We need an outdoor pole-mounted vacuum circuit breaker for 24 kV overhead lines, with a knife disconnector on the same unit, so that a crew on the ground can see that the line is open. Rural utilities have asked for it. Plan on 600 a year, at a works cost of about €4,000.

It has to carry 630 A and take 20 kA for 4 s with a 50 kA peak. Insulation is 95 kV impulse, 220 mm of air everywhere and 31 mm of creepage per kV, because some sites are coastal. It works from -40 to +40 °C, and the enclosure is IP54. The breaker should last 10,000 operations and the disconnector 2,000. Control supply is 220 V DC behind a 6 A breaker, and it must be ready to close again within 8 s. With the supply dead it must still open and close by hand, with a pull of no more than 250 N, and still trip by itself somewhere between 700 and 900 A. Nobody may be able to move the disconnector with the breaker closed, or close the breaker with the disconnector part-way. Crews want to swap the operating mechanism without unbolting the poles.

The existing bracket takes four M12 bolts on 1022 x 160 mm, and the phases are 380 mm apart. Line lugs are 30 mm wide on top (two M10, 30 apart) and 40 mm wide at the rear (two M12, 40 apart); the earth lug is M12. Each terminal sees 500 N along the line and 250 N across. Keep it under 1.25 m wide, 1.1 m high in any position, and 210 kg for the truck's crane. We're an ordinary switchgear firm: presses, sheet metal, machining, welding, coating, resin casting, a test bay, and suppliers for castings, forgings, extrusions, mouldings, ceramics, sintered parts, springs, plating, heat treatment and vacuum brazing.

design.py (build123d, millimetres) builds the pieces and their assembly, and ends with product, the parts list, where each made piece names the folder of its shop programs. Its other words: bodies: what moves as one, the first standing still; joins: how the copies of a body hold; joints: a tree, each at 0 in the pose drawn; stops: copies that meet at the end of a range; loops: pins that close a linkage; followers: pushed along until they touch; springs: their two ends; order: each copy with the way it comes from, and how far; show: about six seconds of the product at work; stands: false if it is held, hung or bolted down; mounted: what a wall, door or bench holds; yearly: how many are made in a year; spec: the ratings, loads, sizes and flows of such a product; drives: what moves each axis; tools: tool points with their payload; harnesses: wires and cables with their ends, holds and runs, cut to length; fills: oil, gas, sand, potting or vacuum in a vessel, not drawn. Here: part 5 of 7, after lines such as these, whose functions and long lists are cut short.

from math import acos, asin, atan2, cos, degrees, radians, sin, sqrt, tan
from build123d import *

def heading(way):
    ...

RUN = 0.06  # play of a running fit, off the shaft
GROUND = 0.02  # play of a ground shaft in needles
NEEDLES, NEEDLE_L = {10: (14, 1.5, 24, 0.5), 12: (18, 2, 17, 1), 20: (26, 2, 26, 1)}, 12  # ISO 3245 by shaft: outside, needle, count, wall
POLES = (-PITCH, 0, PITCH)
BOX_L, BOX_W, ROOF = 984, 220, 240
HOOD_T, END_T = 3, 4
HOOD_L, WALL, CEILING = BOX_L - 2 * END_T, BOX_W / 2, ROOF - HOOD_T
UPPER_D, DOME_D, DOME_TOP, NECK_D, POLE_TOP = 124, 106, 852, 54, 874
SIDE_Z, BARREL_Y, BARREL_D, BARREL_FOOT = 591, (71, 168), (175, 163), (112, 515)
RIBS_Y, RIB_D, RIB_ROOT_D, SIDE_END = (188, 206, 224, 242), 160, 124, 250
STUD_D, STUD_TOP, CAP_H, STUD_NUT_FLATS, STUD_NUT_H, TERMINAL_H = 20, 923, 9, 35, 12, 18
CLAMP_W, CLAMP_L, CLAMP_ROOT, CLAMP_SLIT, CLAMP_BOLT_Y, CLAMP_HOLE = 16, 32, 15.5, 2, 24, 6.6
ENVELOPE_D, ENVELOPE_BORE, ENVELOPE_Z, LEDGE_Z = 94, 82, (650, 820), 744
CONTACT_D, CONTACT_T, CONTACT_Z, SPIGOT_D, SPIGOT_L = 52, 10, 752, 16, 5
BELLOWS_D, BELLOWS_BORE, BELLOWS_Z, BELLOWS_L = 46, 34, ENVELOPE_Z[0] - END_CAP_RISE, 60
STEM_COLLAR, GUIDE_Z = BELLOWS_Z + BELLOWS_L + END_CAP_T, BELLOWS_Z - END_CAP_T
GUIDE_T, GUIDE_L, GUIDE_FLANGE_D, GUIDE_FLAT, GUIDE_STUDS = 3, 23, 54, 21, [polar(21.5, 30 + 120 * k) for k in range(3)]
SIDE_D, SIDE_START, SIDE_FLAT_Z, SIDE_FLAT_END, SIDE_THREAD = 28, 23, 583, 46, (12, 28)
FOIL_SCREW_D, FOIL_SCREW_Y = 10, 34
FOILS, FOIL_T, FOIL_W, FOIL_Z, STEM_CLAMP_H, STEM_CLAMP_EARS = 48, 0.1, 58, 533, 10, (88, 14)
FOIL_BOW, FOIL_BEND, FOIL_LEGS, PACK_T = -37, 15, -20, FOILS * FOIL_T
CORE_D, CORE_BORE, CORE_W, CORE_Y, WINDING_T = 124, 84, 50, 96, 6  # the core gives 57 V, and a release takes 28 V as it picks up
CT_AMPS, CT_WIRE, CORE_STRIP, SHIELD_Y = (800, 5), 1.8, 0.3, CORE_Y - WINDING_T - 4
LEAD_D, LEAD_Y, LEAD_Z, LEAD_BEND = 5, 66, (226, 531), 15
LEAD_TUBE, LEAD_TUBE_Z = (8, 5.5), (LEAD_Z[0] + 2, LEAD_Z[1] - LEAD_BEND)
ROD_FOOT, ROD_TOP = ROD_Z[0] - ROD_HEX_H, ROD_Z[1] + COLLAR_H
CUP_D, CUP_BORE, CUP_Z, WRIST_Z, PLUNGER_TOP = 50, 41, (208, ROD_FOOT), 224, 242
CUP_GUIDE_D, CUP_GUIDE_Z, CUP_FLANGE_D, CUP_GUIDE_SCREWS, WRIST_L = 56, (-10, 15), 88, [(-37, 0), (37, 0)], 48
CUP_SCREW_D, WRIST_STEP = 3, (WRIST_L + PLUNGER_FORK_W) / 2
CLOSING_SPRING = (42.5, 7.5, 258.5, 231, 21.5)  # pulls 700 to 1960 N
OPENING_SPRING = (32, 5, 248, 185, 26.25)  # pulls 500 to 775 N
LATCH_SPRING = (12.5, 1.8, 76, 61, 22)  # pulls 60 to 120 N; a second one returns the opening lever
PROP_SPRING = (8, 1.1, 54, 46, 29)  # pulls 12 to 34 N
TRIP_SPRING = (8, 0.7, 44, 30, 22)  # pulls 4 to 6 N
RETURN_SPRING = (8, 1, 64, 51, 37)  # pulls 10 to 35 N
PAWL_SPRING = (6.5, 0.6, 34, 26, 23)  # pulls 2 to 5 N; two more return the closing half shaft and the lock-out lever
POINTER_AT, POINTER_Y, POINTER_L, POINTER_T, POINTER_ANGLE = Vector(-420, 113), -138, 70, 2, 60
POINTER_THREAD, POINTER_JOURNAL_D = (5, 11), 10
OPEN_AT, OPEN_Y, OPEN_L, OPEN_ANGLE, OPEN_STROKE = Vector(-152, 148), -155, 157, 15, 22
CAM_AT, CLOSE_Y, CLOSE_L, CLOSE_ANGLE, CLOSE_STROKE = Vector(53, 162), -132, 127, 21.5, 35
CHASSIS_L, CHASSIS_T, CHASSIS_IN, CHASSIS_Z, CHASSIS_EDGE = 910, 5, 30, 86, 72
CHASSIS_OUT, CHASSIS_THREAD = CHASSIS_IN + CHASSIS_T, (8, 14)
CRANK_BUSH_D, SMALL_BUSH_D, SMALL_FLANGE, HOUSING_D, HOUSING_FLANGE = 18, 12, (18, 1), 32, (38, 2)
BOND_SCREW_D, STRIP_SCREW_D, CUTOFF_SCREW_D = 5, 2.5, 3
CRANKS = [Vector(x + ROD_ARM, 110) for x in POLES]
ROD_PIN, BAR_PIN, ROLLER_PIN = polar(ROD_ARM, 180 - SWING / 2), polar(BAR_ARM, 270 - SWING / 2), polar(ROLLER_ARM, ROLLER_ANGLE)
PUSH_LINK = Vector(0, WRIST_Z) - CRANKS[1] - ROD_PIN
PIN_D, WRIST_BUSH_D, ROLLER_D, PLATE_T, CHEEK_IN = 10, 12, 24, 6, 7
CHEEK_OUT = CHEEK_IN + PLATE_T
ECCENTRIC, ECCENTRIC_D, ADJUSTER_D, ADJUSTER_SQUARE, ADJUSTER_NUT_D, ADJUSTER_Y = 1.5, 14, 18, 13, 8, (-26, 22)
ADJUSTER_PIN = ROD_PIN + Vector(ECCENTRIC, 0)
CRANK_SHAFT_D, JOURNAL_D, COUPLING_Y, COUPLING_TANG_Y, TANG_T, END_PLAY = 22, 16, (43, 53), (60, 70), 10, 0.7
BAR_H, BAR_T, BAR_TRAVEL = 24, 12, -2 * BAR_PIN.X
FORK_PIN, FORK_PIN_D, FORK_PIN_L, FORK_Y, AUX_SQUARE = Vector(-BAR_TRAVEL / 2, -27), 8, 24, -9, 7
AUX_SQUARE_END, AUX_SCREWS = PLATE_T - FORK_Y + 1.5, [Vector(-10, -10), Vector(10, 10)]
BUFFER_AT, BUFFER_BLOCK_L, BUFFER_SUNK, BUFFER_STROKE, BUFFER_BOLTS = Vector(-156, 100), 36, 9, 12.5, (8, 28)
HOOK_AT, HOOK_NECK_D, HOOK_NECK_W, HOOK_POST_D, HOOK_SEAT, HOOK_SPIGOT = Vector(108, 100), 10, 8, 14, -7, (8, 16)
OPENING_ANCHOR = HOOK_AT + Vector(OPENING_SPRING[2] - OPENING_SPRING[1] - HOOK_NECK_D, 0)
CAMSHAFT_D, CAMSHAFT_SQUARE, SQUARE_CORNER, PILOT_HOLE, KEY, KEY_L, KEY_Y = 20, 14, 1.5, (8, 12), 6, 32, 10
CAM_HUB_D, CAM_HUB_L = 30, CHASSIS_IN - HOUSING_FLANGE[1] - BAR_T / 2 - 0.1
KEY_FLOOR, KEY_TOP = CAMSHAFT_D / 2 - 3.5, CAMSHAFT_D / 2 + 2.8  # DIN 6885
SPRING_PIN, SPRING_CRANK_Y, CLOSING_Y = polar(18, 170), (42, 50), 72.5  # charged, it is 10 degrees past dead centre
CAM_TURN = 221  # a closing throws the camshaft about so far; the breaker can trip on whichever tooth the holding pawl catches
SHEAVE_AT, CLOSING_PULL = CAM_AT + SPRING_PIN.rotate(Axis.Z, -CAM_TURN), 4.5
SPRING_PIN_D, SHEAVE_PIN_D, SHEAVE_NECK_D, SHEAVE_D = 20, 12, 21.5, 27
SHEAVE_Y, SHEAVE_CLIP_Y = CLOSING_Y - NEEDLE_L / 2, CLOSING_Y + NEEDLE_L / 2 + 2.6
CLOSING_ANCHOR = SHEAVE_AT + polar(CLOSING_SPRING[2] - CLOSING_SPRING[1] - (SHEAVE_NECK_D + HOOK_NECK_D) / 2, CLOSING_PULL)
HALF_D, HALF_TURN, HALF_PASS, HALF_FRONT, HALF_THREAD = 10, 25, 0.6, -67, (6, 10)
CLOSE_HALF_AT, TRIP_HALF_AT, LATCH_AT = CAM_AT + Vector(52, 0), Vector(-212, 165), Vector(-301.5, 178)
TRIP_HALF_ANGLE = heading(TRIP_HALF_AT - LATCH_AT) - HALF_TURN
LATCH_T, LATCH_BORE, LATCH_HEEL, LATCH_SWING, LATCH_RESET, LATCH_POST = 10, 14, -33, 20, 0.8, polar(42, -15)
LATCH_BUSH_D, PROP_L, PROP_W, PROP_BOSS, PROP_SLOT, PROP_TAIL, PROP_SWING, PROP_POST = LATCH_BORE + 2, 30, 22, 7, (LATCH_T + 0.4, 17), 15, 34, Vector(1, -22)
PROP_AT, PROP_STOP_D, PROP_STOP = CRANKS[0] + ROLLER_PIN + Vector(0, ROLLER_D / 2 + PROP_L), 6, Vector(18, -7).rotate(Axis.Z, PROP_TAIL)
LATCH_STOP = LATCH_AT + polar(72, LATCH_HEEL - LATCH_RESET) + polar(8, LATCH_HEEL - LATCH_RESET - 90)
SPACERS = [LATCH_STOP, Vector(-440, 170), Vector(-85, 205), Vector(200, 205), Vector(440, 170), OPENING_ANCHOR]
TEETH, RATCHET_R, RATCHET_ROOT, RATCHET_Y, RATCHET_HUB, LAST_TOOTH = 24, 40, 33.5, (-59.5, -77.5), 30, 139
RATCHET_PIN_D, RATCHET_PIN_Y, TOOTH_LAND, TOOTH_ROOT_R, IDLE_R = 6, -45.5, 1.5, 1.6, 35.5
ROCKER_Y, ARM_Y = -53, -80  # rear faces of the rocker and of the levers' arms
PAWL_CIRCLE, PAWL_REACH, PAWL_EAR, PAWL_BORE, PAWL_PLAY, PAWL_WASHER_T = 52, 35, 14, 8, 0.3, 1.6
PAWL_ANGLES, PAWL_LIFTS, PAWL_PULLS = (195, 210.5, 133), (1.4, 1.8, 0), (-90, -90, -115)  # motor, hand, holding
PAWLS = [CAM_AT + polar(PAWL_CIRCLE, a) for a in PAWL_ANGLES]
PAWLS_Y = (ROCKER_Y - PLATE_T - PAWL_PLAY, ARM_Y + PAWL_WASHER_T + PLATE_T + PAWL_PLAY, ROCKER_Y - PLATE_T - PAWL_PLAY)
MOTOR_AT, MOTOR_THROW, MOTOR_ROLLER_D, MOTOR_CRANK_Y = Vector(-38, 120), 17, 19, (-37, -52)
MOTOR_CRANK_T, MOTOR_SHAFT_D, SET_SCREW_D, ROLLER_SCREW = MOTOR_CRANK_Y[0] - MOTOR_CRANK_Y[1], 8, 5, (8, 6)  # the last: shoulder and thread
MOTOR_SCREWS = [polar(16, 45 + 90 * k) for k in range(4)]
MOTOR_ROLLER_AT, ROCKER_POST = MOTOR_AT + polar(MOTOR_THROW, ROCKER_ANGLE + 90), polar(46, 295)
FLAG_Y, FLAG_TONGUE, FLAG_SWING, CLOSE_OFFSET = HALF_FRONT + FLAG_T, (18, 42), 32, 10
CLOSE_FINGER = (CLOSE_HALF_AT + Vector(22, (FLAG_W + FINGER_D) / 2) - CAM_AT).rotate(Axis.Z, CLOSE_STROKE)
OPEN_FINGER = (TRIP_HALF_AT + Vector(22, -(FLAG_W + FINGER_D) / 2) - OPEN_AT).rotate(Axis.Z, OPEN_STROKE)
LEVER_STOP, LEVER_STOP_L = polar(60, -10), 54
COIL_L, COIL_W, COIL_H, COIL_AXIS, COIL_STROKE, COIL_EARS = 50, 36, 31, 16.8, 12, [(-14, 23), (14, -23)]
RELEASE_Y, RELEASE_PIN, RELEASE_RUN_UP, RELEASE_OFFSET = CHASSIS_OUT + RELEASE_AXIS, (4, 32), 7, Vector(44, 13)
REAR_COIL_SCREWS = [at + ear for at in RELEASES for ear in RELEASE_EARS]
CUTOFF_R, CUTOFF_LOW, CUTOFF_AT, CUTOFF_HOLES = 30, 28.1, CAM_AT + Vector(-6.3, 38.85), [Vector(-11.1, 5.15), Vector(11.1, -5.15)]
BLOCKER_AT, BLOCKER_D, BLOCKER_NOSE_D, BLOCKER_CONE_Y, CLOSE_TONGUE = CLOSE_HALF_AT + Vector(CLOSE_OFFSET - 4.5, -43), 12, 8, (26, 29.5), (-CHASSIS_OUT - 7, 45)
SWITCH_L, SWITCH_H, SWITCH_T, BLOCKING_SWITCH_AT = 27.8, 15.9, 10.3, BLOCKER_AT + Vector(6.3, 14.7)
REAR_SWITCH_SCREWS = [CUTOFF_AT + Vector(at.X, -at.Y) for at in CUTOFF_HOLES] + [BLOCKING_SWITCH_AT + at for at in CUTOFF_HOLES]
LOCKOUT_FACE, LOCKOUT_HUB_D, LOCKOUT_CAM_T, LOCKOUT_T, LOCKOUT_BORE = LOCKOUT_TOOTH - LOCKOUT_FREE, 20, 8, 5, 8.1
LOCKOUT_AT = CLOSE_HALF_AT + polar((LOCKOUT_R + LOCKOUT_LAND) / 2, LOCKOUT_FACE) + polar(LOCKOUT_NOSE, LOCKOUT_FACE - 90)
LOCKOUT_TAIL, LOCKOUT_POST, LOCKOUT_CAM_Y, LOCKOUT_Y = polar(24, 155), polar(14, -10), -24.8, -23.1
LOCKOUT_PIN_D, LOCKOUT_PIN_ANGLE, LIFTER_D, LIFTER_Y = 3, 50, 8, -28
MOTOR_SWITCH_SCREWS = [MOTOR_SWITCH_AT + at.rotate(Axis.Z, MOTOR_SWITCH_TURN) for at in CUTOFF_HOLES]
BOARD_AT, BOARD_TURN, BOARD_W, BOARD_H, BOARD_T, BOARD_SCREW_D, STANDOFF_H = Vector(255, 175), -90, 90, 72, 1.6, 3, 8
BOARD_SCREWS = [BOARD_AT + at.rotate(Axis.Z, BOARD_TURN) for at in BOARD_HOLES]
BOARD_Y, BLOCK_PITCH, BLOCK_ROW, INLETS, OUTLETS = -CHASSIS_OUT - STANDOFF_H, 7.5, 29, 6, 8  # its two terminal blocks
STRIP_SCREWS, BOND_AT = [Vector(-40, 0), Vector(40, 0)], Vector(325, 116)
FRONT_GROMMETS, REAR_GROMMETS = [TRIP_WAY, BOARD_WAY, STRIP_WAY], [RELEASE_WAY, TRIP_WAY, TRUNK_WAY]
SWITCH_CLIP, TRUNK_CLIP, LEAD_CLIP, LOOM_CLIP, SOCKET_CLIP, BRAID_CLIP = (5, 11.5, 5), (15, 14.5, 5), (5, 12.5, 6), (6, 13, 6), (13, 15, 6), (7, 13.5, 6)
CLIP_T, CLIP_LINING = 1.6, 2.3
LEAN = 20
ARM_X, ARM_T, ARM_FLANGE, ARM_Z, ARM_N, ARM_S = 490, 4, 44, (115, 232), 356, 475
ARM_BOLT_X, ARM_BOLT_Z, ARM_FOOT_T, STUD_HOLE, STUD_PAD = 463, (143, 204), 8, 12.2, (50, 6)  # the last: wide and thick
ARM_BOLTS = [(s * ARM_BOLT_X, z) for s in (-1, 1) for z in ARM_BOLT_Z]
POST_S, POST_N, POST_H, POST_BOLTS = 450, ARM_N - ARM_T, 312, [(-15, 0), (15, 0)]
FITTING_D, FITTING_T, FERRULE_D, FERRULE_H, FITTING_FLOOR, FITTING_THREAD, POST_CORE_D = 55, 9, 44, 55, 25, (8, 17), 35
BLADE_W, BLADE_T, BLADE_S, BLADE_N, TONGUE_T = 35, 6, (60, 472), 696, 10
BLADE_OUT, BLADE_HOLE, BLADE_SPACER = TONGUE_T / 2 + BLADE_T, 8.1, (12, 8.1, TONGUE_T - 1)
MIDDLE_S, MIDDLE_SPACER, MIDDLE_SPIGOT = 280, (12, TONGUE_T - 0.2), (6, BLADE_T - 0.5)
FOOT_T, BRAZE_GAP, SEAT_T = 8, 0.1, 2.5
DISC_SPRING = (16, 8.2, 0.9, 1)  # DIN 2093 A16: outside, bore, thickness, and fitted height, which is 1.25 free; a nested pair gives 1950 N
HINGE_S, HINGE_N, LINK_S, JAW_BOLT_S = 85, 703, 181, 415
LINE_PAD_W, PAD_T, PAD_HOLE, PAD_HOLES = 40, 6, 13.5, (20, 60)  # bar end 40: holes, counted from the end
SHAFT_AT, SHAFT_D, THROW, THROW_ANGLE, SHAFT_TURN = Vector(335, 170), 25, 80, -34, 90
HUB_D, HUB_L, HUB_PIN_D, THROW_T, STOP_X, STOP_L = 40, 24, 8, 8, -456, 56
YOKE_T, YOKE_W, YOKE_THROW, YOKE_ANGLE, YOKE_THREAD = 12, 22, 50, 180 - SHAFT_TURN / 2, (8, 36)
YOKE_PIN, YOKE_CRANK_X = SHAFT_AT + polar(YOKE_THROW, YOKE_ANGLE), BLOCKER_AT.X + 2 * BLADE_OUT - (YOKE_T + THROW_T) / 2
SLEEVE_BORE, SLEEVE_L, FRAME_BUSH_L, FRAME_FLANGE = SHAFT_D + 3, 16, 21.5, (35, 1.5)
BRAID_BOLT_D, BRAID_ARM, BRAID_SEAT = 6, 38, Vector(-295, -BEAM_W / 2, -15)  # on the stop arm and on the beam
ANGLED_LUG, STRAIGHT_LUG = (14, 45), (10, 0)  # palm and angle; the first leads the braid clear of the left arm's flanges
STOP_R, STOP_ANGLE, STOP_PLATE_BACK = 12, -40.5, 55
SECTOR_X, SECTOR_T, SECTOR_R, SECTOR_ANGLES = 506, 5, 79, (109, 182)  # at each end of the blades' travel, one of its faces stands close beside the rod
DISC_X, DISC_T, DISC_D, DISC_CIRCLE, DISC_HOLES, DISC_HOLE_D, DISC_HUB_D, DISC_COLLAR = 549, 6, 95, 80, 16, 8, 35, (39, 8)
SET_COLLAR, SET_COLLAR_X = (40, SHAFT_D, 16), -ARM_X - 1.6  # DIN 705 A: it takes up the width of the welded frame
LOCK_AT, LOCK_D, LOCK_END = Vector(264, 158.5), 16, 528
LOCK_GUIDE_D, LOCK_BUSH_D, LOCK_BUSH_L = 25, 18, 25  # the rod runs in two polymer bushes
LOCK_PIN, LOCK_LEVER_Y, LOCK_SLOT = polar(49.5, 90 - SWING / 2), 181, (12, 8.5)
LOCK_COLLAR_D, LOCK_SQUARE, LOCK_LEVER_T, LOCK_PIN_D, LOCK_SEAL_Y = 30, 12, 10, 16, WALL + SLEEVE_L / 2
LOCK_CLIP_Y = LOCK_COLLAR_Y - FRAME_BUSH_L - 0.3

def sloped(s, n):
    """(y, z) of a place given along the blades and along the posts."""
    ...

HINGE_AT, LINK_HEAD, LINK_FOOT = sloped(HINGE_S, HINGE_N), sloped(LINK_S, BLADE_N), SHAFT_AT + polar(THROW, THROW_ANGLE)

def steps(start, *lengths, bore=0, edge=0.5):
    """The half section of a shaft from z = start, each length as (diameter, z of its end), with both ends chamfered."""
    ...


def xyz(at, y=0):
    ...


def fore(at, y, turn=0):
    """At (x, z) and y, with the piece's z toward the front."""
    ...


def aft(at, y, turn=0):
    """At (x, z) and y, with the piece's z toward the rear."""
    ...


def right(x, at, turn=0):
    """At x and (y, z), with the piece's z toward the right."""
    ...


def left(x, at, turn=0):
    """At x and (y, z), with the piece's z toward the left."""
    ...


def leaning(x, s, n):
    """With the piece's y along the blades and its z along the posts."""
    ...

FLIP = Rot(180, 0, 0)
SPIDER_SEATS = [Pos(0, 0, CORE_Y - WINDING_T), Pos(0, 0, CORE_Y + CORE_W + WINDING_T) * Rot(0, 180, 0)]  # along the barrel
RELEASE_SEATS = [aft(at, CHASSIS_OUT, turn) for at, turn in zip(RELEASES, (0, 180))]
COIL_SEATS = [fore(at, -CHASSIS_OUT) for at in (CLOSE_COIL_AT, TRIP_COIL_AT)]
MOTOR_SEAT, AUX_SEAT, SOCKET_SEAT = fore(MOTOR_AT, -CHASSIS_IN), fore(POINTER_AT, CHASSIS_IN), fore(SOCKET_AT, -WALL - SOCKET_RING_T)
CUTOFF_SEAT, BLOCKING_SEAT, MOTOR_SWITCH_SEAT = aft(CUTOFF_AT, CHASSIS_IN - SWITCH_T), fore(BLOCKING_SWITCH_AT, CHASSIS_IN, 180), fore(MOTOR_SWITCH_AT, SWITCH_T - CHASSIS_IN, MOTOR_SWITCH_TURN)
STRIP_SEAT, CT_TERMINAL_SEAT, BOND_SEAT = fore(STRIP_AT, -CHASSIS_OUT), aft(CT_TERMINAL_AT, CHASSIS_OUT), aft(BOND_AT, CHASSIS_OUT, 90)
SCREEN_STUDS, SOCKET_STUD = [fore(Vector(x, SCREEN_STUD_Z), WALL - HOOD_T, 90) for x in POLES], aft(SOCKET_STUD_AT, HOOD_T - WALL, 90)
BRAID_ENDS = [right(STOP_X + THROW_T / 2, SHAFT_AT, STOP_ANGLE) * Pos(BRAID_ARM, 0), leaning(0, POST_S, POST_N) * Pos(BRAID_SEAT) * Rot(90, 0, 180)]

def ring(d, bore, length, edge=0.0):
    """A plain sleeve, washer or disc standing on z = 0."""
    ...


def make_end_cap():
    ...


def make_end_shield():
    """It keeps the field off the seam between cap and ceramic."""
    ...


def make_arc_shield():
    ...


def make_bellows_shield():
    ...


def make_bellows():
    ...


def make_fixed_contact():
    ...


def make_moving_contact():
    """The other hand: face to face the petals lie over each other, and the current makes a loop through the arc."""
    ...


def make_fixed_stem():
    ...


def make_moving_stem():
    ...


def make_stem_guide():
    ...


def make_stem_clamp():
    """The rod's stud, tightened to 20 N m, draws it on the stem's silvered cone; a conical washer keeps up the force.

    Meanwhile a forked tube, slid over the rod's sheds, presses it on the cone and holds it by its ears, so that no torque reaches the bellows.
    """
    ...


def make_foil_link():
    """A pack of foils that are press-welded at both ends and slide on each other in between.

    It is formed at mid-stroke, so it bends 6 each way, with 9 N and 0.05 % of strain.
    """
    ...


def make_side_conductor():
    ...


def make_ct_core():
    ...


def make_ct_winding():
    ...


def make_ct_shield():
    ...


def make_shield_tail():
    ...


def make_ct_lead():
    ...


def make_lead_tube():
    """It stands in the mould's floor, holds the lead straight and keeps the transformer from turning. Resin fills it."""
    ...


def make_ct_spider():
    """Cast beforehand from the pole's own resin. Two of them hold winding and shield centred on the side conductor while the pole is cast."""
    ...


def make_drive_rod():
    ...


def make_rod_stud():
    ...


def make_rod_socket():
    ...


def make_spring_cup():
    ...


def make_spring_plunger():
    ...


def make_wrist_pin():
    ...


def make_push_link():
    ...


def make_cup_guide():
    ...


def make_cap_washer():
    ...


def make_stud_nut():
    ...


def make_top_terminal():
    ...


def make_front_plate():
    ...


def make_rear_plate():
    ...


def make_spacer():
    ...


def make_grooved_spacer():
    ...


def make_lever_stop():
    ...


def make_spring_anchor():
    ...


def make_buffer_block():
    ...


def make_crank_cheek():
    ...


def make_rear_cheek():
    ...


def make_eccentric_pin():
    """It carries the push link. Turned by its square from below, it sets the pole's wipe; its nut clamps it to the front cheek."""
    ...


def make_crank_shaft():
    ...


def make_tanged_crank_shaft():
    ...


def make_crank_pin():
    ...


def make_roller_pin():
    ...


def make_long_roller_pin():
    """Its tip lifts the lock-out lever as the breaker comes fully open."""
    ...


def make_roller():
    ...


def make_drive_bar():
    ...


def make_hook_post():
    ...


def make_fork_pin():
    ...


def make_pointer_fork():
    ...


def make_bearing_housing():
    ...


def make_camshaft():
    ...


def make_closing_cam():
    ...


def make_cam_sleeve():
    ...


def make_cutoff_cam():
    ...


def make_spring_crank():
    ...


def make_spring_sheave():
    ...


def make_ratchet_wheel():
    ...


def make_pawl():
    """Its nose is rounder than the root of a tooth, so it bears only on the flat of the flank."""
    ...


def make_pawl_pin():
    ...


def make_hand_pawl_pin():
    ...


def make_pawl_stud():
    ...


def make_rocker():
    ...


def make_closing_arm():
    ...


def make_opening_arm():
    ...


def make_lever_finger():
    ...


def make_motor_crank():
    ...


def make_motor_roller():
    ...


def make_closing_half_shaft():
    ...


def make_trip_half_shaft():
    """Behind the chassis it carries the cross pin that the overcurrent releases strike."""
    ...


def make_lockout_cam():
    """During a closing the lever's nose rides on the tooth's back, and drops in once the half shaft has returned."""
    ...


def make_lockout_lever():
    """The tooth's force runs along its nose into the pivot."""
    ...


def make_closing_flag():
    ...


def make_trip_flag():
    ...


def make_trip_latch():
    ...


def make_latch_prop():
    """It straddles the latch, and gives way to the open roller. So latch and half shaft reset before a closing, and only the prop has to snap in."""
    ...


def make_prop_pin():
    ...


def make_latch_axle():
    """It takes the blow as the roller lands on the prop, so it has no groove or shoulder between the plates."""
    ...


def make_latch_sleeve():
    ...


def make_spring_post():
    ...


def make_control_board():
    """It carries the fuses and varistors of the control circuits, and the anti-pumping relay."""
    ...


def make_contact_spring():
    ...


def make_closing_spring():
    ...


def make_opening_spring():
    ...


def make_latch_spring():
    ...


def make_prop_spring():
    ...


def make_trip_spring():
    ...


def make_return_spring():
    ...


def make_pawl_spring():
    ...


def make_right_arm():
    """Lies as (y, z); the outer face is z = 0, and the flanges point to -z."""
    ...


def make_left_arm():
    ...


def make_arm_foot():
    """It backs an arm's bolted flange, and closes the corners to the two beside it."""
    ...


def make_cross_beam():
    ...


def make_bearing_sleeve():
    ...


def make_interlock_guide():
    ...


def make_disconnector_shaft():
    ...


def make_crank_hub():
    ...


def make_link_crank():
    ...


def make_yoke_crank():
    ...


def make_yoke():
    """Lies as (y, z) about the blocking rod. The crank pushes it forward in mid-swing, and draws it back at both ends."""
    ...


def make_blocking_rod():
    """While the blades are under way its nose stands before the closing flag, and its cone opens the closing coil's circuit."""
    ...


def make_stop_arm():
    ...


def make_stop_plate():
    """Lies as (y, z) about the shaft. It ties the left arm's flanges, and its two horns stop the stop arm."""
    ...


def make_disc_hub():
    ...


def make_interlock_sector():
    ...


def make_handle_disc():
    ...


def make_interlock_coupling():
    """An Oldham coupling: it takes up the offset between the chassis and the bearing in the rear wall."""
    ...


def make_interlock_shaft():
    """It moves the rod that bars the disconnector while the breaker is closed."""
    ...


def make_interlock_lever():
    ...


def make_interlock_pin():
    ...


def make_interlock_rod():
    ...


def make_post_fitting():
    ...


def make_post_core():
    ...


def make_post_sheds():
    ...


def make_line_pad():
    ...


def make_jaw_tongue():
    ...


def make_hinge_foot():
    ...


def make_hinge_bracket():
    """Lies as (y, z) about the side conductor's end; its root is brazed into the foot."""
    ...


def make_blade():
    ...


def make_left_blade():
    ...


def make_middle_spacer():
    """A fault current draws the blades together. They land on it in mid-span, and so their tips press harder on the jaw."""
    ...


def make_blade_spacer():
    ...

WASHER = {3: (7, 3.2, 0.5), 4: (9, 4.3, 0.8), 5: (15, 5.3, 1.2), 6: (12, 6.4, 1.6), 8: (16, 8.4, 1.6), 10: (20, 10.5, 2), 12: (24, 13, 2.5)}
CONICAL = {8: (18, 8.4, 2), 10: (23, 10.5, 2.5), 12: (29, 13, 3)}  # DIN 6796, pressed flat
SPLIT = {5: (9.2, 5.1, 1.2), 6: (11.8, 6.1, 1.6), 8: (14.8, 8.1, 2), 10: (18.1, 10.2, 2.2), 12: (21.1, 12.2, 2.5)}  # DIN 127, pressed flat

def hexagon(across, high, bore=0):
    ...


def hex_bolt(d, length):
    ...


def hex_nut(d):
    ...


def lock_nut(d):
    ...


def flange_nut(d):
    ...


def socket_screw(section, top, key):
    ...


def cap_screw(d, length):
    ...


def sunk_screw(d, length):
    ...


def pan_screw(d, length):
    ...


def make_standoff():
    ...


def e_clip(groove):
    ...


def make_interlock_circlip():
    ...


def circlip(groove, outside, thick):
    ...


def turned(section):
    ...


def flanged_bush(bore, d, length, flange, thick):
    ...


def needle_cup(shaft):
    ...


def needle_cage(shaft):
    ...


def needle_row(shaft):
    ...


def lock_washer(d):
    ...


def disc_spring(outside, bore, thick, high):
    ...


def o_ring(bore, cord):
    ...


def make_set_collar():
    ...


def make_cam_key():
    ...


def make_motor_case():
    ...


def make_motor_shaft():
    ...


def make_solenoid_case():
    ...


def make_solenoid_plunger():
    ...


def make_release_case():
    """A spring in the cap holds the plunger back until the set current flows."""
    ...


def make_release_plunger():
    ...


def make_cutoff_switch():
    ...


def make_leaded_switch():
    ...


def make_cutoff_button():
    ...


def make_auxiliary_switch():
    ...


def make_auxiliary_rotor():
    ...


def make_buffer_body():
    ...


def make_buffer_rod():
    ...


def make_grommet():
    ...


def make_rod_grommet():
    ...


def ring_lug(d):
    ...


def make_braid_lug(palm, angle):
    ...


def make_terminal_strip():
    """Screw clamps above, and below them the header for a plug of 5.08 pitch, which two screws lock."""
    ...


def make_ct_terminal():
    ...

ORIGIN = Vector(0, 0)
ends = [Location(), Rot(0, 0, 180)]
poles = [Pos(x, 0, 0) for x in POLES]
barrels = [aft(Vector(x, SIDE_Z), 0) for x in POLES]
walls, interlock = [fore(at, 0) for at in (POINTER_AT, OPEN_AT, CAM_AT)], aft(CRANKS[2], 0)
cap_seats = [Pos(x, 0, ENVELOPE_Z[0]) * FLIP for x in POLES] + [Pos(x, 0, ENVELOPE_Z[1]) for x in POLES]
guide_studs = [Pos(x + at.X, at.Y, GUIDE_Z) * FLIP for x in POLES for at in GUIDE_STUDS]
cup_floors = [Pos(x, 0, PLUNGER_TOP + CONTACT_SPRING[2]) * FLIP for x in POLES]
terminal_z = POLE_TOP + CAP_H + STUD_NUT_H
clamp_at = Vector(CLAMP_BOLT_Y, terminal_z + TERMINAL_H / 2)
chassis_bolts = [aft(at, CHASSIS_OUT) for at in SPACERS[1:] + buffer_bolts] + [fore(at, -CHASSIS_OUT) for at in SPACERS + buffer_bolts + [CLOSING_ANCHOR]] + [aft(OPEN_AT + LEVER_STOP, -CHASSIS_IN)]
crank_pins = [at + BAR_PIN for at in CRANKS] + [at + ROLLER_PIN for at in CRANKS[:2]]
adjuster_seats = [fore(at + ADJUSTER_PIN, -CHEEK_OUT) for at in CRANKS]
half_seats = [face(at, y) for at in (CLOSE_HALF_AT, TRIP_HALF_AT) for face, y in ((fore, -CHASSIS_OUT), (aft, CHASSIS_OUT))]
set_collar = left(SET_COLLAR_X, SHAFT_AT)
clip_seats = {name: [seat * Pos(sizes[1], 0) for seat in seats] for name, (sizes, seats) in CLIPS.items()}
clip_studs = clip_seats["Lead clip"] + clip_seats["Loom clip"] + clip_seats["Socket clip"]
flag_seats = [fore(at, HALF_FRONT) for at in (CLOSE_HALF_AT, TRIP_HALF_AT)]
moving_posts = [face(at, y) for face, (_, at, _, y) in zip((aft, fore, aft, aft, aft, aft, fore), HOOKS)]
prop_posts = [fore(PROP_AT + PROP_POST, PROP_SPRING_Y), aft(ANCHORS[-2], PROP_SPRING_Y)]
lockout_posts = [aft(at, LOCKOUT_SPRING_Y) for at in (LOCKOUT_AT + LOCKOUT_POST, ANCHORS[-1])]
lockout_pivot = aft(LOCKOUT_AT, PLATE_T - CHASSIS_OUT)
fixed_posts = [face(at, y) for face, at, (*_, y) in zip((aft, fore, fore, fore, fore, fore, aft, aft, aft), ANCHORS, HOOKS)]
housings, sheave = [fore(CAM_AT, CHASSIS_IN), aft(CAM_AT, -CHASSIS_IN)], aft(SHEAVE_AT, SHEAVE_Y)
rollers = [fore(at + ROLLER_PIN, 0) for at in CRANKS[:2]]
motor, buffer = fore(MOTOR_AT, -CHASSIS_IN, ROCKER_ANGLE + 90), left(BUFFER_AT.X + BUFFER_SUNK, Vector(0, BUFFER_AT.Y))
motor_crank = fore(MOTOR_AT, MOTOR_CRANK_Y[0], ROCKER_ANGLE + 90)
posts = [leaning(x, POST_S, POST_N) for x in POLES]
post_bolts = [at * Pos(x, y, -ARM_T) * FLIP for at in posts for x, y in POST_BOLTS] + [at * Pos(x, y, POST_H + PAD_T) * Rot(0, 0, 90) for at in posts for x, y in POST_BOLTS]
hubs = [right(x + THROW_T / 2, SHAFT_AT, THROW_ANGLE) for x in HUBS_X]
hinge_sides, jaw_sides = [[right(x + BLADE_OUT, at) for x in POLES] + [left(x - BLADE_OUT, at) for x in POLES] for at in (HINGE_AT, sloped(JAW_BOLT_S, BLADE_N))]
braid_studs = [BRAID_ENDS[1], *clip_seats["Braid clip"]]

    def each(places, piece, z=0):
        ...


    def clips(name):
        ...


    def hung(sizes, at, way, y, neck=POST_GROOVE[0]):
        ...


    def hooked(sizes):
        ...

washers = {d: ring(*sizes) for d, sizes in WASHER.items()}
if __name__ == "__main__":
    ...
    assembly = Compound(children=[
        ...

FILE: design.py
        *each(cap_seats, make_end_cap()),  # End cap
        *each(cap_seats, make_end_shield()),  # End shield
        *each(poles, make_arc_shield(), LEDGE_Z),  # Arc shield
        *each(poles, make_bellows(), BELLOWS_Z),  # Bellows
        *each(poles, make_bellows_shield(), BELLOWS_Z + BELLOWS_L),  # Bellows shield
        *each([Pos(x, 0, CONTACT_Z) * FLIP for x in POLES], make_moving_contact()),  # Moving contact
        *each(poles, make_fixed_contact(), CONTACT_Z),  # Fixed contact
        *each(poles, make_fixed_stem()),  # Fixed stem
        *each(poles, ring(38, SIDE_D + 0.1, 1), ENVELOPE_Z[1] + 1),  # Getter
        *each(poles, make_moving_stem()),  # Moving stem
        *each(poles, make_stem_guide(), GUIDE_Z),  # Stem guide
        *each(guide_studs, turned(steps(0, (5.5, 1), (4, 10), edge=0.3))),  # Guide stud
        *each(guide_studs, washers[4], GUIDE_T),  # Guide washer
        *each(guide_studs, lock_nut(4), GUIDE_T + WASHER[4][2]),  # Guide nut
        *each(poles, make_stem_clamp()),  # Stem clamp
        *each(poles, ring(*CONICAL[12]), ROD_TOP),  # Stem washer
        *each(poles, make_foil_link(), FOIL_Z),  # Foil link
        *each([Pos(x, FOIL_SCREW_Y, SIDE_FLAT_Z - PACK_T) * FLIP for x in POLES], ring(*CONICAL[10])),  # Foil washer
        *each([Pos(x, FOIL_SCREW_Y, SIDE_FLAT_Z - PACK_T) * FLIP for x in POLES], cap_screw(FOIL_SCREW_D, 25), CONICAL[10][2]),  # Foil screw
        *each(barrels, make_side_conductor()),  # Side conductor
        *each(barrels, make_ct_core(), CORE_Y),  # CT core
        *each(barrels, make_ct_winding(), CORE_Y),  # CT winding
        *each(barrels, make_ct_shield(), SHIELD_Y),  # CT shield
        *each(barrels, make_shield_tail(), SHIELD_Y),  # Shield tail
        *each(poles, make_ct_lead()),  # CT lead
        *each([Pos(x, LEAD_Y) for x in POLES], make_lead_tube(), LEAD_TUBE_Z[0]),  # Lead tube
        *each([at * seat for seat in SPIDER_SEATS for at in barrels], make_ct_spider()),  # CT spider
        *each(poles, make_drive_rod()),  # Drive rod
        *each(poles, make_rod_stud()),  # Rod stud
        *each(poles, make_rod_socket()),  # Rod socket
        *each(poles, make_spring_cup()),  # Spring cup
        *each(cup_floors, lock_washer(12)),  # Cup washer
        *each(cup_floors, cap_screw(12, 30), SPLIT[12][2]),  # Cup screw
        *each(poles, make_contact_spring(), PLUNGER_TOP),  # Contact spring
        *each(poles, make_spring_plunger(), WRIST_Z),  # Spring plunger
        *each([fore(Vector(x, WRIST_Z), WRIST_L / 2) for x in POLES], make_wrist_pin()),  # Wrist pin
        *each([fore(at + ROD_PIN, BAR_T / 2, heading(PUSH_LINK)) for at in CRANKS], make_push_link()),  # Push link
        *each([aft(Vector(x, WRIST_Z), -BAR_T / 2) for x in POLES], ring(WRIST_BUSH_D, PIN_D + GROUND, BAR_T)),  # Wrist bush
        *each(poles, make_cup_guide(), ROOF),  # Cup guide
        *each([pole * Pos(*at) for pole in poles for at in CUP_GUIDE_SCREWS], cap_screw(CUP_SCREW_D, 6), ROOF + GUIDE_T),  # Cup guide screw
        *each(poles, make_cap_washer(), POLE_TOP),  # Cap washer
        *each([pole * Rot(0, 0, 30) for pole in poles], make_stud_nut(), POLE_TOP + CAP_H),  # Stud nut
        *each(poles, make_top_terminal(), terminal_z),  # Top terminal
        *each([right(x + CLAMP_W / 2, clamp_at, 30) for x in POLES], hex_bolt(6, 25)),  # Terminal bolt
        *each([left(x - CLAMP_W / 2, clamp_at, 30) for x in POLES], lock_nut(6)),  # Terminal nut

        fore(ORIGIN, -CHASSIS_IN) * make_front_plate(),  # Front plate-1
        fore(ORIGIN, CHASSIS_IN) * make_rear_plate(),  # Rear plate-1
        *each([fore(at, 0) for at in SPACERS[:-1]], make_spacer()),  # Spacer
        fore(OPENING_ANCHOR, 0) * make_grooved_spacer(),  # Grooved spacer-1
        aft(CLOSING_ANCHOR, 0) * make_spring_anchor(),  # Spring anchor-1
        fore(BUFFER_AT, 0) * make_buffer_block(),  # Buffer block-1
        fore(OPEN_AT + LEVER_STOP, -CHASSIS_OUT) * make_lever_stop(),  # Lever stop-1
        *each(chassis_bolts, lock_washer(8)),  # Chassis washer
        *each(chassis_bolts, hex_bolt(8, 16), SPLIT[8][2]),  # Chassis bolt
        aft(LATCH_STOP, CHASSIS_OUT) * sunk_screw(8, 16),  # Stop screw-1
        buffer * make_buffer_body(),  # Buffer body-1
        buffer * make_buffer_rod(),  # Buffer rod-1
        right(BUFFER_AT.X + BUFFER_BLOCK_L, Vector(0, BUFFER_AT.Y)) * hexagon(17, 5, 14),  # Buffer nut-1
        *each([fore(at, CHASSIS_IN) for at in CRANKS] + [aft(at, -CHASSIS_IN) for at in CRANKS], flanged_bush(JOURNAL_D, CRANK_BUSH_D, 12, 24, 1)),  # Crank bush
        *each(housings, make_bearing_housing()),  # Bearing housing
        *each(housings, needle_cup(CAMSHAFT_D), HOUSING_FLANGE[1] - NEEDLE_L),  # Cam bearing
        *each(housings, needle_cage(CAMSHAFT_D), HOUSING_FLANGE[1] - NEEDLE_L),  # Cam needles
        fore(POINTER_AT, -CHASSIS_OUT) * flanged_bush(POINTER_JOURNAL_D, SMALL_BUSH_D, 7, *SMALL_FLANGE),  # Pointer bush-1
        *each(half_seats, flanged_bush(HALF_D, SMALL_BUSH_D, 7, *SMALL_FLANGE)),  # Half shaft bush
        *each([aft(at, 0) for at in CRANKS[:2]], make_crank_shaft()),  # Crank shaft
        interlock * make_tanged_crank_shaft(),  # Tanged crank shaft-1
        *each([fore(at, -CHEEK_IN) for at in CRANKS], make_crank_cheek()),  # Crank cheek
        *each([fore(at, CHEEK_OUT) for at in CRANKS], make_rear_cheek()),  # Rear cheek
        *each([aft(at + ADJUSTER_PIN, 0) for at in CRANKS], make_eccentric_pin()),  # Eccentric pin
        *each(adjuster_seats, washers[8]),  # Eccentric washer
        *each(adjuster_seats, lock_nut(ADJUSTER_NUT_D), WASHER[8][2]),  # Eccentric nut
        *each([aft(at, CHEEK_OUT) for at in crank_pins[:3]], make_crank_pin()),  # Crank pin
        aft(crank_pins[3], CHEEK_OUT) * make_roller_pin(),  # Roller pin-1
        aft(crank_pins[4], CHEEK_OUT) * make_long_roller_pin(),  # Long roller pin-1
        *each([fore(at, -CHEEK_OUT - 0.1) for at in crank_pins], e_clip(8)),  # Crank clip
        *each(rollers, make_roller(), 0.2 - CHEEK_IN),  # Roller
        *each(rollers, needle_cup(PIN_D), -NEEDLE_L / 2),  # Roller bearing
        *each(rollers, needle_row(PIN_D), -NEEDLE_L / 2),  # Roller needles
        fore(ORIGIN, BAR_T / 2) * make_drive_bar(),  # Drive bar-1
        Pos(*xyz(HOOK_AT)) * make_hook_post(),  # Hook post-1
        right(HOOK_AT.X - (HOOK_NECK_D + OPENING_SPRING[1]) / 2, Vector(0, HOOK_AT.Y)) * make_opening_spring(),  # Opening spring-1
        fore(POINTER_AT + FORK_PIN, BAR_T / 2) * make_fork_pin(),  # Fork pin-1
        fore(POINTER_AT, FORK_Y, heading(FORK_PIN)) * make_pointer_fork(),  # Pointer fork-1
        AUX_SEAT * make_auxiliary_switch(),  # Auxiliary switch-1
        fore(POINTER_AT, CHASSIS_IN, heading(FORK_PIN)) * make_auxiliary_rotor(),  # Auxiliary rotor-1
        *each([aft(POINTER_AT + at, CHASSIS_OUT) for at in AUX_SCREWS], cap_screw(4, 12)),  # Auxiliary screw
        aft(CAM_AT, 0, -CAM_TURN) * make_camshaft(),  # Camshaft-1
        aft(CAM_AT, KEY_Y, -CAM_TURN) * Rot(0, 90, 0) * Pos(0, 0, KEY_FLOOR) * make_cam_key(),  # Cam key-1
        fore(CAM_AT, BAR_T / 2, -CAM_TURN) * make_closing_cam(),  # Closing cam-1
        fore(CAM_AT, -BAR_T / 2) * make_cam_sleeve(),  # Cam sleeve-1
        fore(CAM_AT, BAR_T / 2 + CAM_HUB_L, -CAM_TURN) * make_cutoff_cam(),  # Cutoff cam-1
        CUTOFF_SEAT * make_cutoff_switch(),  # Cutoff switch-1
        CUTOFF_SEAT * Pos(0, CUTOFF_LOW - CUTOFF_R) * make_cutoff_button(),  # Cutoff button-1
        BLOCKING_SEAT * make_leaded_switch(),  # Blocking switch-1
        BLOCKING_SEAT * make_cutoff_button(),  # Blocking button-1
        MOTOR_SWITCH_SEAT * make_leaded_switch(),  # Motor switch-1
        MOTOR_SWITCH_SEAT * make_cutoff_button(),  # Motor button-1
        *each([fore(at, CHASSIS_IN - SWITCH_T) for at in REAR_SWITCH_SCREWS] + [aft(at, SWITCH_T - CHASSIS_IN) for at in MOTOR_SWITCH_SCREWS], cap_screw(3, 16)),  # Cutoff screw
        fore(CAM_AT, SPRING_CRANK_Y[0], -CAM_TURN) * make_spring_crank(),  # Spring crank-1
        sheave * make_spring_sheave(),  # Spring sheave-1
        sheave * needle_cup(SHEAVE_PIN_D),  # Sheave bearing-1
        sheave * needle_cage(SHEAVE_PIN_D),  # Sheave needles-1
        fore(SHEAVE_AT, SHEAVE_CLIP_Y) * washers[12],  # Sheave washer-1
        aft(SHEAVE_AT, SHEAVE_CLIP_Y + 0.1) * circlip(11.5, 16, 1),  # Sheave circlip-1
        hung(CLOSING_SPRING, SHEAVE_AT, CLOSING_PULL, CLOSING_Y, SHEAVE_NECK_D) * make_closing_spring(),  # Closing spring-1
        fore(CAM_AT, RATCHET_Y[0], -CAM_TURN) * make_ratchet_wheel(),  # Ratchet wheel-1
        fore(CAM_AT, RATCHET_PIN_Y, -CAM_TURN) * Rot(90, 0, 0) * Pos(0, 0, -RATCHET_HUB / 2) * ring(RATCHET_PIN_D, 3.6, RATCHET_HUB, 0.5),  # Ratchet pin-1
        aft(CAM_AT, ROCKER_Y + 0.15) * circlip(28.6, 35.5, 1.5),  # Rocker circlip-1
        fore(CAM_AT, ROCKER_Y) * make_rocker(),  # Rocker-1
        fore(CAM_AT, ARM_Y) * make_closing_arm(),  # Closing arm-1
        fore(OPEN_AT, ARM_Y) * make_opening_arm(),  # Opening arm-1
        *each([aft(at, ARM_Y + 0.1, 180) for at in (OPEN_AT, CAM_AT)], e_clip(6)),  # Arm clip
        *each([aft(OPEN_AT + OPEN_FINGER, ARM_Y), aft(CAM_AT + CLOSE_FINGER, ARM_Y)], make_lever_finger()),  # Lever finger
        *each([fore(at, y, angle + lift) for at, y, angle, lift in zip(PAWLS, PAWLS_Y, PAWL_ANGLES, PAWL_LIFTS)], make_pawl()),  # Pawl
        *each([fore(PAWLS[0], ROCKER_Y - PLATE_T), lockout_pivot], make_pawl_pin()),  # Pawl pin
        aft(PAWLS[1], ARM_Y) * make_hand_pawl_pin(),  # Hand pawl pin-1
        *each([aft(PAWLS[1], ARM_Y), aft(LOCKOUT_AT, -CHASSIS_IN)], washers[8]),  # Pawl washer
        fore(PAWLS[2], -CHASSIS_OUT) * make_pawl_stud(),  # Pawl stud-1
        aft(PAWLS[2], -CHASSIS_IN) * hex_nut(PAWL_BORE),  # Pawl nut-1
        *each([fore(PAWLS[0], PAWLS_Y[0] - PLATE_T), aft(PAWLS[1], PAWLS_Y[1]), fore(PAWLS[2], PAWLS_Y[2] - PLATE_T), lockout_pivot * Pos(0, 0, PLATE_T + PAWL_PLAY)], e_clip(6), 0.1),  # Pawl clip
        MOTOR_SEAT * make_motor_case(),  # Motor case-1
        motor * make_motor_shaft(),  # Motor shaft-1
        *each([fore(MOTOR_AT + at, -CHASSIS_OUT) for at in MOTOR_SCREWS], sunk_screw(4, 12)),  # Motor screw
        motor_crank * make_motor_crank(),  # Motor crank-1
        motor_crank * Plane((-11, 0, MOTOR_CRANK_T / 2), z_dir=(-1, 0, 0)).location * socket_screw(steps(-8, (5, 0)), 0, 2.5),  # Motor set screw-1
        fore(MOTOR_ROLLER_AT, MOTOR_CRANK_Y[1] - 0.1) * make_motor_roller(),  # Motor roller-1
        fore(MOTOR_ROLLER_AT, MOTOR_CRANK_Y[1]) * socket_screw(steps(-11, (6, 0), (8 - RUN, 10), (13, 15.5)), 15.5, 4),  # Roller screw-1

        fore(CLOSE_HALF_AT, 0, HALF_TURN) * make_closing_half_shaft(),  # Closing half shaft-1
        fore(TRIP_HALF_AT, 0, TRIP_HALF_ANGLE) * make_trip_half_shaft(),  # Trip half shaft-1
        *each(half_seats, e_clip(8), SMALL_FLANGE[1] + 0.1),  # Half shaft clip
        fore(CLOSE_HALF_AT, LOCKOUT_CAM_Y + LOCKOUT_CAM_T / 2) * make_lockout_cam(),  # Lockout cam-1
        fore(CLOSE_HALF_AT, LOCKOUT_CAM_Y, LOCKOUT_PIN_ANGLE) * Rot(0, 90, 0) * Pos(0, 0, -LOCKOUT_HUB_D / 2) * ring(LOCKOUT_PIN_D, 1.8, LOCKOUT_HUB_D, 0.3),  # Lockout pin-1
        fore(LOCKOUT_AT, LOCKOUT_Y) * make_lockout_lever(),  # Lockout lever-1
        fore(CLOSE_HALF_AT, FLAG_Y) * make_closing_flag(),  # Closing flag-1
        fore(TRIP_HALF_AT, FLAG_Y) * make_trip_flag(),  # Trip flag-1
        *each(flag_seats, washers[6]),  # Flag washer
        *each(flag_seats, lock_nut(6), WASHER[6][2]),  # Flag nut
        fore(LATCH_AT, 0) * make_latch_axle(),  # Latch axle-1
        fore(LATCH_AT, LATCH_T / 2) * make_trip_latch(),  # Trip latch-1
        *each([fore(LATCH_AT, CHASSIS_IN), aft(LATCH_AT, -CHASSIS_IN)], make_latch_sleeve(), 0.1),  # Latch sleeve
        fore(LATCH_AT, LATCH_T / 2) * ring(LATCH_BUSH_D, LATCH_BORE, LATCH_T),  # Latch bush-1
        fore(PROP_AT, PROP_W / 2) * make_latch_prop(),  # Latch prop-1
        aft(PROP_AT, PROP_W / 2) * make_prop_pin(),  # Prop pin-1
        fore(PROP_AT + PROP_STOP, PROP_W / 2) * ring(PROP_STOP_D, 0, PROP_W, 0.5),  # Stop dowel-1
        *each(COIL_SEATS, make_solenoid_case()),  # Solenoid case
        *each(COIL_SEATS, make_solenoid_plunger()),  # Solenoid plunger
        *each(RELEASE_SEATS, make_release_case()),  # Release case
        *each(RELEASE_SEATS, make_release_plunger()),  # Release plunger
        *each([coil * Pos(*ear) for coil in COIL_SEATS for ear in COIL_EARS] + [aft(at, CHASSIS_OUT) for at in REAR_COIL_SCREWS], cap_screw(4, 6), 2),  # Solenoid screw
        Pos(*xyz(TRIP_HALF_AT, RELEASE_Y)) * Pos(0, 0, -RELEASE_PIN[1] / 2) * ring(RELEASE_PIN[0], 2.4, RELEASE_PIN[1], 0.4),  # Release pin-1
        *each(moving_posts + fixed_posts + prop_posts + lockout_posts, make_spring_post()),  # Spring post
        *each(hooked(PAWL_SPRING), make_pawl_spring()),  # Pawl spring
        *each(hooked(RETURN_SPRING), make_return_spring()),  # Return spring
        hooked(TRIP_SPRING)[0] * make_trip_spring(),  # Trip spring-1
        *each(hooked(LATCH_SPRING), make_latch_spring()),  # Latch spring
        hooked(PROP_SPRING)[0] * make_prop_spring(),  # Prop spring-1
        STRIP_SEAT * make_terminal_strip(),  # Terminal strip-1
        CT_TERMINAL_SEAT * make_ct_terminal(),  # CT terminal-1
        *each([seat * Pos(at) for seat in (STRIP_SEAT, CT_TERMINAL_SEAT) for at in STRIP_SCREWS], cap_screw(2.5, 8), 2.5),  # Strip screw
        *each([aft(at, CHASSIS_IN) for at in REAR_GROMMETS] + [fore(at, -CHASSIS_IN) for at in FRONT_GROMMETS], make_grommet()),  # Grommet
        *each([*SCREEN_STUDS, *clip_studs, SOCKET_STUD], ring(6, 0, 10)),  # Clip stud
        *each(SCREEN_STUDS, ring_lug(6)),  # Screen lug
        *each(SCREEN_STUDS, flange_nut(6), 0.8),  # Screen nut
        SOCKET_STUD * ring_lug(6),  # Bonding lug-1
        SOCKET_STUD * Pos(0, 0, 0.8) * flange_nut(6),  # Bonding nut-1
        *clips("Lead clip"),  # Lead clip
        *clips("Loom clip"),  # Loom clip
        *clips("Socket clip"),  # Socket clip
        *each(clip_studs, lock_nut(6), CLIP_T),  # Clip nut
        *clips("Switch clip"),  # Switch clip
        *clips("Trunk clip"),  # Trunk clip
        *each(clip_seats["Switch clip"] + clip_seats["Trunk clip"], pan_screw(TRUNK_CLIP[2], 6), CLIP_T),  # Clip screw
        BOND_SEAT * ring_lug(BOND_SCREW_D),  # Earth lug-1
        BOND_SEAT * Pos(0, 0, 0.8) * lock_washer(BOND_SCREW_D),  # Lug washer-1
        BOND_SEAT * Pos(0, 0, 0.8 + SPLIT[5][2]) * cap_screw(BOND_SCREW_D, 8),  # Earth screw-1
        *each([fore(at, -CHASSIS_OUT) for at in BOARD_SCREWS], make_standoff()),  # Board standoff
        fore(BOARD_AT, BOARD_Y, BOARD_TURN) * make_control_board(),  # Control board-1
        *each([fore(at, BOARD_Y) for at in BOARD_SCREWS], cap_screw(BOARD_SCREW_D, 6), BOARD_T),  # Board screw

        right(ARM_X, ORIGIN) * make_right_arm(),  # Right arm-1
        right(-ARM_X, ORIGIN) * make_left_arm(),  # Left arm-1
        leaning(0, POST_S, POST_N) * make_cross_beam(),  # Cross beam-1
        *each([end * fore(Vector(ARM_BOLT_X, 0), y) for end, y in zip(ends, (WALL + ARM_T + ARM_FOOT_T, -WALL - ARM_T))], make_arm_foot()),  # Arm foot
        *each([aft(Vector(*at), WALL - HOOD_T) for at in ARM_BOLTS], turned(steps(-3.5, (24, 0), (12, 35), edge=0.3)), -STUD_PAD[1]),  # Frame stud
        *each([aft(Vector(*at), WALL + ARM_T + ARM_FOOT_T) for at in ARM_BOLTS], flange_nut(12)),  # Frame nut
        right(STOP_X - THROW_T / 2, SHAFT_AT) * make_stop_plate(),  # Stop plate-1
        *each([left(ARM_X - ARM_T, SHAFT_AT), right(ARM_T - ARM_X, SHAFT_AT), aft(CRANKS[2], WALL)], make_bearing_sleeve()),  # Bearing sleeve
        *each([right(ARM_X, SHAFT_AT), left(-ARM_X, SHAFT_AT), aft(CRANKS[2], WALL + SLEEVE_L)], flanged_bush(SHAFT_D, SLEEVE_BORE, FRAME_BUSH_L, *FRAME_FLANGE)),  # Frame bush
        right(0, SHAFT_AT, THROW_ANGLE) * make_disconnector_shaft(),  # Disconnector shaft-1
        set_collar * make_set_collar(),  # Set collar-1
        set_collar * Plane(((SHAFT_D - RUN) / 2 + 8, 0, SET_COLLAR[2] / 2), z_dir=(1, 0, 0)).location * socket_screw(steps(-8, (8, 0), edge=1.2), 0, 4),  # Collar screw-1
        *each(hubs, make_crank_hub()),  # Crank hub
        *each([hub * Pos(0, 0, HUB_L / 2) * Rot(90, 0, 0) for hub in hubs], ring(8, 5, HUB_D, 0.5), -HUB_D / 2),  # Hub pin
        *each([right(x - THROW_T / 2, SHAFT_AT, THROW_ANGLE) for x in POLES], make_link_crank()),  # Link crank
        right(STOP_X - THROW_T / 2, SHAFT_AT, STOP_ANGLE) * make_stop_arm(),  # Stop arm-1
        right(YOKE_CRANK_X - THROW_T / 2, SHAFT_AT, YOKE_ANGLE) * make_yoke_crank(),  # Yoke crank-1
        right(BLOCKER_AT.X - YOKE_T / 2, Vector(YOKE_PIN.X, BLOCKER_AT.Y)) * make_yoke(),  # Yoke-1
        fore(BLOCKER_AT, YOKE_PIN.X - YOKE_W / 2, 30) * hex_nut(YOKE_THREAD[0]),  # Yoke nut-1
        aft(BLOCKER_AT, 0) * make_blocking_rod(),  # Blocking rod-1
        aft(BLOCKER_AT, WALL) * make_rod_grommet(),  # Rod grommet-1
        BRAID_ENDS[0] * make_braid_lug(*ANGLED_LUG),  # Angled lug-1
        BRAID_ENDS[1] * make_braid_lug(*STRAIGHT_LUG),  # Braid lug-1
        BRAID_ENDS[0] * Pos(0, 0, 2) * lock_washer(BRAID_BOLT_D),  # Braid washer-1
        BRAID_ENDS[0] * Pos(0, 0, 2 + SPLIT[6][2]) * hex_bolt(BRAID_BOLT_D, 10),  # Braid bolt-1
        *clips("Braid clip"),  # Braid clip
        *each(braid_studs, ring(BRAID_BOLT_D, 0, 10)),  # Braid stud
        *each([stud * Pos(0, 0, grip) for stud, grip in zip(braid_studs, (2, CLIP_T))], flange_nut(BRAID_BOLT_D)),  # Braid nut
        right(ARM_X + 1.6, SHAFT_AT) * make_disc_hub(),  # Disc hub-1
        right(SECTOR_X, SHAFT_AT) * make_interlock_sector(),  # Interlock sector-1
        right(DISC_X, SHAFT_AT) * make_handle_disc(),  # Handle disc-1
        left(ARM_X - ARM_T, LOCK_AT) * make_interlock_guide(),  # Interlock guide-1
        *each([left(ARM_X - ARM_T - k * LOCK_BUSH_L, LOCK_AT) for k in (0, 1)], ring(LOCK_BUSH_D, LOCK_D, LOCK_BUSH_L)),  # Guide bush
        right(LOCK_END, LOCK_AT) * make_interlock_rod(),  # Interlock rod-1
        interlock * make_interlock_coupling(),  # Interlock coupling-1
        interlock * make_interlock_shaft(),  # Interlock shaft-1
        aft(CRANKS[2], LOCK_SEAL_Y) * o_ring(22, 2),  # Interlock O-ring-1
        fore(CRANKS[2], LOCK_CLIP_Y - 0.05) * make_interlock_circlip(),  # Interlock circlip-1
        aft(CRANKS[2], LOCK_LEVER_Y, heading(LOCK_PIN)) * make_interlock_lever(),  # Interlock lever-1
        aft(CRANKS[2] + LOCK_PIN, LOCK_LEVER_Y) * make_interlock_pin(),  # Interlock pin-1
        *each(posts + [at * Pos(0, 0, POST_H) * FLIP for at in posts], make_post_fitting()),  # Post fitting
        *each(posts, make_post_core(), FITTING_FLOOR),  # Post core
        *each(posts, make_post_sheds()),  # Post sheds
        *each(posts, make_line_pad(), POST_H),  # Line pad
        *each(posts, make_jaw_tongue(), POST_H + PAD_T),  # Jaw tongue
        *each(post_bolts, ring(*CONICAL[8])),  # Post washer
        *each(post_bolts, hex_bolt(8, 20), CONICAL[8][2]),  # Post bolt
        *each([fore(Vector(x, SIDE_Z), SIDE_END + FOOT_T) for x in POLES], make_hinge_foot()),  # Hinge foot
        *each([right(x - TONGUE_T / 2, Vector(SIDE_END, SIDE_Z)) for x in POLES], make_hinge_bracket()),  # Hinge bracket
        *each(barrels, ring(*CONICAL[12]), SIDE_END + FOOT_T),  # Bracket washer
        *each(barrels, hex_bolt(12, 35), SIDE_END + FOOT_T + CONICAL[12][2]),  # Bracket bolt
        *each([right(x + TONGUE_T / 2, HINGE_AT, -LEAN) for x in POLES], make_blade()),  # Blade
        *each([right(x - BLADE_OUT, HINGE_AT, -LEAN) for x in POLES], make_left_blade()),  # Left blade
        *each([right(x - TONGUE_T / 2, sloped(MIDDLE_S, BLADE_N)) for x in POLES], make_middle_spacer()),  # Middle spacer
        *each([right(x - BLADE_SPACER[2] / 2, sloped(JAW_BOLT_S, BLADE_N)) for x in POLES], make_blade_spacer()),  # Blade spacer
        *each(hinge_sides, washers[8]),  # Hinge washer
        *each([side * Pos(0, 0, k * DISC_SPRING[2]) for k in (0, 1) for side in hinge_sides], disc_spring(*DISC_SPRING), WASHER[8][2]),  # Hinge disc spring
